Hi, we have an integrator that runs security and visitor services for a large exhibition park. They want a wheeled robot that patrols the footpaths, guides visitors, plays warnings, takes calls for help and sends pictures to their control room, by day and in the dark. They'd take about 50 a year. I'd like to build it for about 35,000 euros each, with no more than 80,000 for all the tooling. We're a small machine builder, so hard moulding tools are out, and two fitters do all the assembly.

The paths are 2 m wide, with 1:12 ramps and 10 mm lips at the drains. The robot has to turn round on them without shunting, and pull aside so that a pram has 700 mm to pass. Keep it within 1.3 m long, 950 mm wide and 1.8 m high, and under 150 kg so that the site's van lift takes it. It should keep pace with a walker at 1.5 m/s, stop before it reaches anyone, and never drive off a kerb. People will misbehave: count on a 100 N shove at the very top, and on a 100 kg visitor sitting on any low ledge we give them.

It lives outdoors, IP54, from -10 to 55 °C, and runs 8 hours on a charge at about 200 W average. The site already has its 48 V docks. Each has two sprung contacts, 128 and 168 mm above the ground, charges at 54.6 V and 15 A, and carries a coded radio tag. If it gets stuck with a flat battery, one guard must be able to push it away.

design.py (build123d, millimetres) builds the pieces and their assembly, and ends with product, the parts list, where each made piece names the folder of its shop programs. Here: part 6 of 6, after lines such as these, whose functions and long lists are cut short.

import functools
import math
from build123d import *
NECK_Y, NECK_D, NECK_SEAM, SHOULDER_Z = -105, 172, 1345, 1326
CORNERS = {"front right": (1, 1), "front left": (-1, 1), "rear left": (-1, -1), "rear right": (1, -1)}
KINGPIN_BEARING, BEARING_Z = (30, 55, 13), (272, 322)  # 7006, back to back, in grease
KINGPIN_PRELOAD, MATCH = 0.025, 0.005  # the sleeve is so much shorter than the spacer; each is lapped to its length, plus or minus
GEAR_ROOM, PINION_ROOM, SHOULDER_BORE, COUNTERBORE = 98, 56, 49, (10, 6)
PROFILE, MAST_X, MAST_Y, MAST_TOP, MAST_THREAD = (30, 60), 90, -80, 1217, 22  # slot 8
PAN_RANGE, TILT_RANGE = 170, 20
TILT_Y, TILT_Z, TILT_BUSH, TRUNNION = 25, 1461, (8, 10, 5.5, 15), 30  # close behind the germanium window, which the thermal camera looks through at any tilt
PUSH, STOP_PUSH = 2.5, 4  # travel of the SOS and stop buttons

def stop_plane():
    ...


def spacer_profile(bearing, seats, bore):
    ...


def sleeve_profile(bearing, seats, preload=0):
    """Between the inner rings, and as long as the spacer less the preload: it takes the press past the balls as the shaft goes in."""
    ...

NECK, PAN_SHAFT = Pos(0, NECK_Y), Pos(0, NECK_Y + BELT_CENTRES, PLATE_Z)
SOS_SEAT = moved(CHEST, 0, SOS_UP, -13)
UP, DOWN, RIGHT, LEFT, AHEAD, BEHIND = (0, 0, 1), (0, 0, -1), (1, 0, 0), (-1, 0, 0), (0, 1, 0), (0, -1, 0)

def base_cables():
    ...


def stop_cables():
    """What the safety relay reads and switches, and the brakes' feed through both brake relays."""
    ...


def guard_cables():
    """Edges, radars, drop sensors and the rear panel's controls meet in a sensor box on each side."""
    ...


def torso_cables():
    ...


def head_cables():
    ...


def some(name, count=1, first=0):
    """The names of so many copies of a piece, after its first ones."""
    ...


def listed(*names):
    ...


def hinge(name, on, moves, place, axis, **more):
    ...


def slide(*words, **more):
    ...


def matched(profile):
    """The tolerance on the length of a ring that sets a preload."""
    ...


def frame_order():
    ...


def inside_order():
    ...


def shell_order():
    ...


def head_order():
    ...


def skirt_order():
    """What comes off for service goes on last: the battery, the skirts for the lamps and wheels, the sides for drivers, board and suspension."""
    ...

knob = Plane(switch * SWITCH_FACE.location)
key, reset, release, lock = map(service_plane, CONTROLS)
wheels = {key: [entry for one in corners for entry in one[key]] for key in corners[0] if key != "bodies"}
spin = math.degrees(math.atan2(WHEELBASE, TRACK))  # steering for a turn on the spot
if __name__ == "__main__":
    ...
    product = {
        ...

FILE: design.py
        "joints": [
            *wheels["joints"],
            hinge("head pan", "frame", "head", (0, NECK_Y, MAST_TOP), UP, range=[-PAN_RANGE, PAN_RANGE]),
            hinge("pan pulley", "frame", "pan pulley", PAN_SHAFT.position, UP),
            hinge("camera tilt", "head", "cradle", (0, TILT_Y, TILT_Z), RIGHT, range=[-TILT_RANGE, TILT_RANGE]),
            slide("sos", "frame", "sos button", SOS_SEAT.origin, -SOS_SEAT.z_dir, range=[0, PUSH], holds_by="hand"),  # its own spring brings it back
            slide("stop", "frame", "stop button", stop_plane().origin, -stop_plane().z_dir, range=[0, STOP_PUSH], holds_by=listed("Stop button", "Stop button head")),  # a twist releases it
            hinge("main switch", "frame", "switch knob", knob.origin, knob.z_dir, range=[0, 90], holds_by=listed("Main switch", "Main switch knob")),
            hinge("power key", "frame", "key barrel", key.origin, -key.z_dir, range=[0, 90], holds_by=listed("Key switch", "Key switch barrel")),
            hinge("panel lock", "frame", "lock barrel", lock.origin, -lock.z_dir, range=[0, 90], holds_by=listed("Panel lock", "Lock barrel")),
            slide("reset", "frame", "reset button", reset.origin, -reset.z_dir, range=[0, PUSH], holds_by="hand"),
            hinge("brake release", "frame", "release barrel", release.origin, -release.z_dir, range=[0, 90], holds_by=some("Key switch", 1, 1) + some("Key switch barrel", 1, 1)),
        ],
        "loops": wheels["loops"],
        "couples": [*wheels["couples"], {"follows": "pan pulley", "drive": "head pan", "between": listed("Motor pulley", "Spindle pulley"), "belt": "Pan belt-1"}],
        "springs": wheels["springs"],
        "rolls": {"along": AHEAD, "wheels": [[f"{name} wheel", f"Tyre-{k + 1}"] for k, name in enumerate(CORNERS)]},
        "drives": [
            *wheels["drives"],
            {"joint": "head pan", "by": listed("Pan motor", "Pan motor shaft"), "rated": 2, "peak": 3, "speed": 70},  # the driver's limit, so that a hand can stop the head
            {"joint": "camera tilt", "by": listed("Tilt motor", "Tilt motor shaft"), "rated": 3, "peak": 3.5, "speed": 48},
        ],
        # The power key works the battery's enable input, and the release key the buffer battery's; with both off, nothing outside the packs is live. The main switch isolates for service.
        # 48 V 50 A: battery, main switch, fuse, two contactors in series, terminal block; from there two wheel drivers (30 A fuses; 12 A a motor at peak), two steering drivers
        # (15 A fuses; 5 A a servo) and the chopper (20 A), which takes what the motors feed back. The precharge relay bridges the second contactor for a second (2.5 A at most).
        # 24 V 10 A, ahead of the contactors: 10 A fuse, converter, buffer battery, fuse box. 7.5 A: head driver with pan and tilt motors (2.5 A each stalled), their encoders and both beacons.
        # 3 A: safety relay with its sensors and coils, and the drivers' logic and encoders (1.5 A).
        # 3 A: both brake relays in series, the only feed of the four brakes (2 A to lift them; after 0.2 s the wheel drivers hold them at 12 V, on 0.5 A).
        # 12 V 15 A, ahead of the contactors: 10 A fuse, converter, fuse box. 2 A: controller board with both lamp strips (1 A). 10 A: computer (7 A), which feeds lidar, display, fan,
        # loudspeakers, microphone, SOS input, router, and the video computer with its five cameras. The leads from both converters to their fuses are 2.5 mm2.
        # Charging, 54.6 V 15 A: contacts, diode, 20 A fuse, main switch, battery. CAN: computer to head driver and controller board, and from there to the drivers on each side.
        # Fields: the computer asks the safety relay for a direction and a speed, which it holds against the wheels' and kingpins' encoders. Only the radar and the drop sensors
        # that look the way of travel count: 2 m ahead at up to 2 m/s (the stop takes 1.4 m down a ramp), and 0.3 m ahead, behind or to one side at up to 0.5 m/s (0.14 m).
        # Protective stop: a field, a drop sensor or a wrong speed switches the wheels' torque off and opens both brake relays. Contactors, steering, head and beacons stay on,
        # and the robot goes on by itself in any direction whose field is free.
        # Docking: while the dock sensor reads the dock's tag and the robot backs at 0.05 m/s at most (8 mm) or stands, the rear radar is muted, and the deck's edge feels for legs. It leaves forward.
        # Emergency stop: the stop button, the radio stop or an edge (they feel for feet and kerbs under the radars' view) switches off the torque of all drives and opens both contactors
        # and both brake relays, until the reset button is pressed; beacons and computers stay on. The feedback contacts of all four are read at every stop, and a welded one bars the start.
        # Pushing: the release key latches. The contactors open and the brake relays close, on the buffer battery if the pack is flat (an hour); over 1 m/s or on a stop they open again.
        # The fan's air passes the computers and the base's electrics, and leaves by the wheel wells.
        # Each cable holds both leads; those for power are flat twins of 2.5 to 10 mm2, drawn round at their thickness
        "cables": [*wheels["cables"], *base_cables(), *stop_cables(), *guard_cables(), *torso_cables(), *head_cables()],
        "order": [*frame_order(), *wheels["order"], *inside_order(), *shell_order(), *head_order(), *skirt_order()],
        "show": [
            {"light": True, "seconds": 0.3},
            {"move": {"roll": 900, "head pan": 60}, "seconds": 1.6},
            {"move": {"head pan": -115, "camera tilt": -TILT_RANGE, **{f"{name} steering": x * y * spin for name, (x, y) in CORNERS.items()}}, "seconds": 2.5},
            {"move": {"head pan": 0, "camera tilt": 10, **{f"{name} steering": 0 for name in CORNERS}}, "seconds": 1.7},
            {"move": {"roll": 1400, "camera tilt": 0}, "seconds": 0.9},
        ],
        "tolerances": {
            "Kingpin spacer": matched(spacer_profile(KINGPIN_BEARING, BEARING_Z, SHOULDER_BORE)),
            "Kingpin sleeve": matched(sleeve_profile(KINGPIN_BEARING, BEARING_Z, KINGPIN_PRELOAD)),
        },
        "spec": {"size": [1140, 830, 1600], "grams": 141000, "volts": 48, "watts": 200, "run_hours": 8, "ip": 54, "use": "outdoor", "celsius": [-10, 55]},  # the mass is an estimate
    }
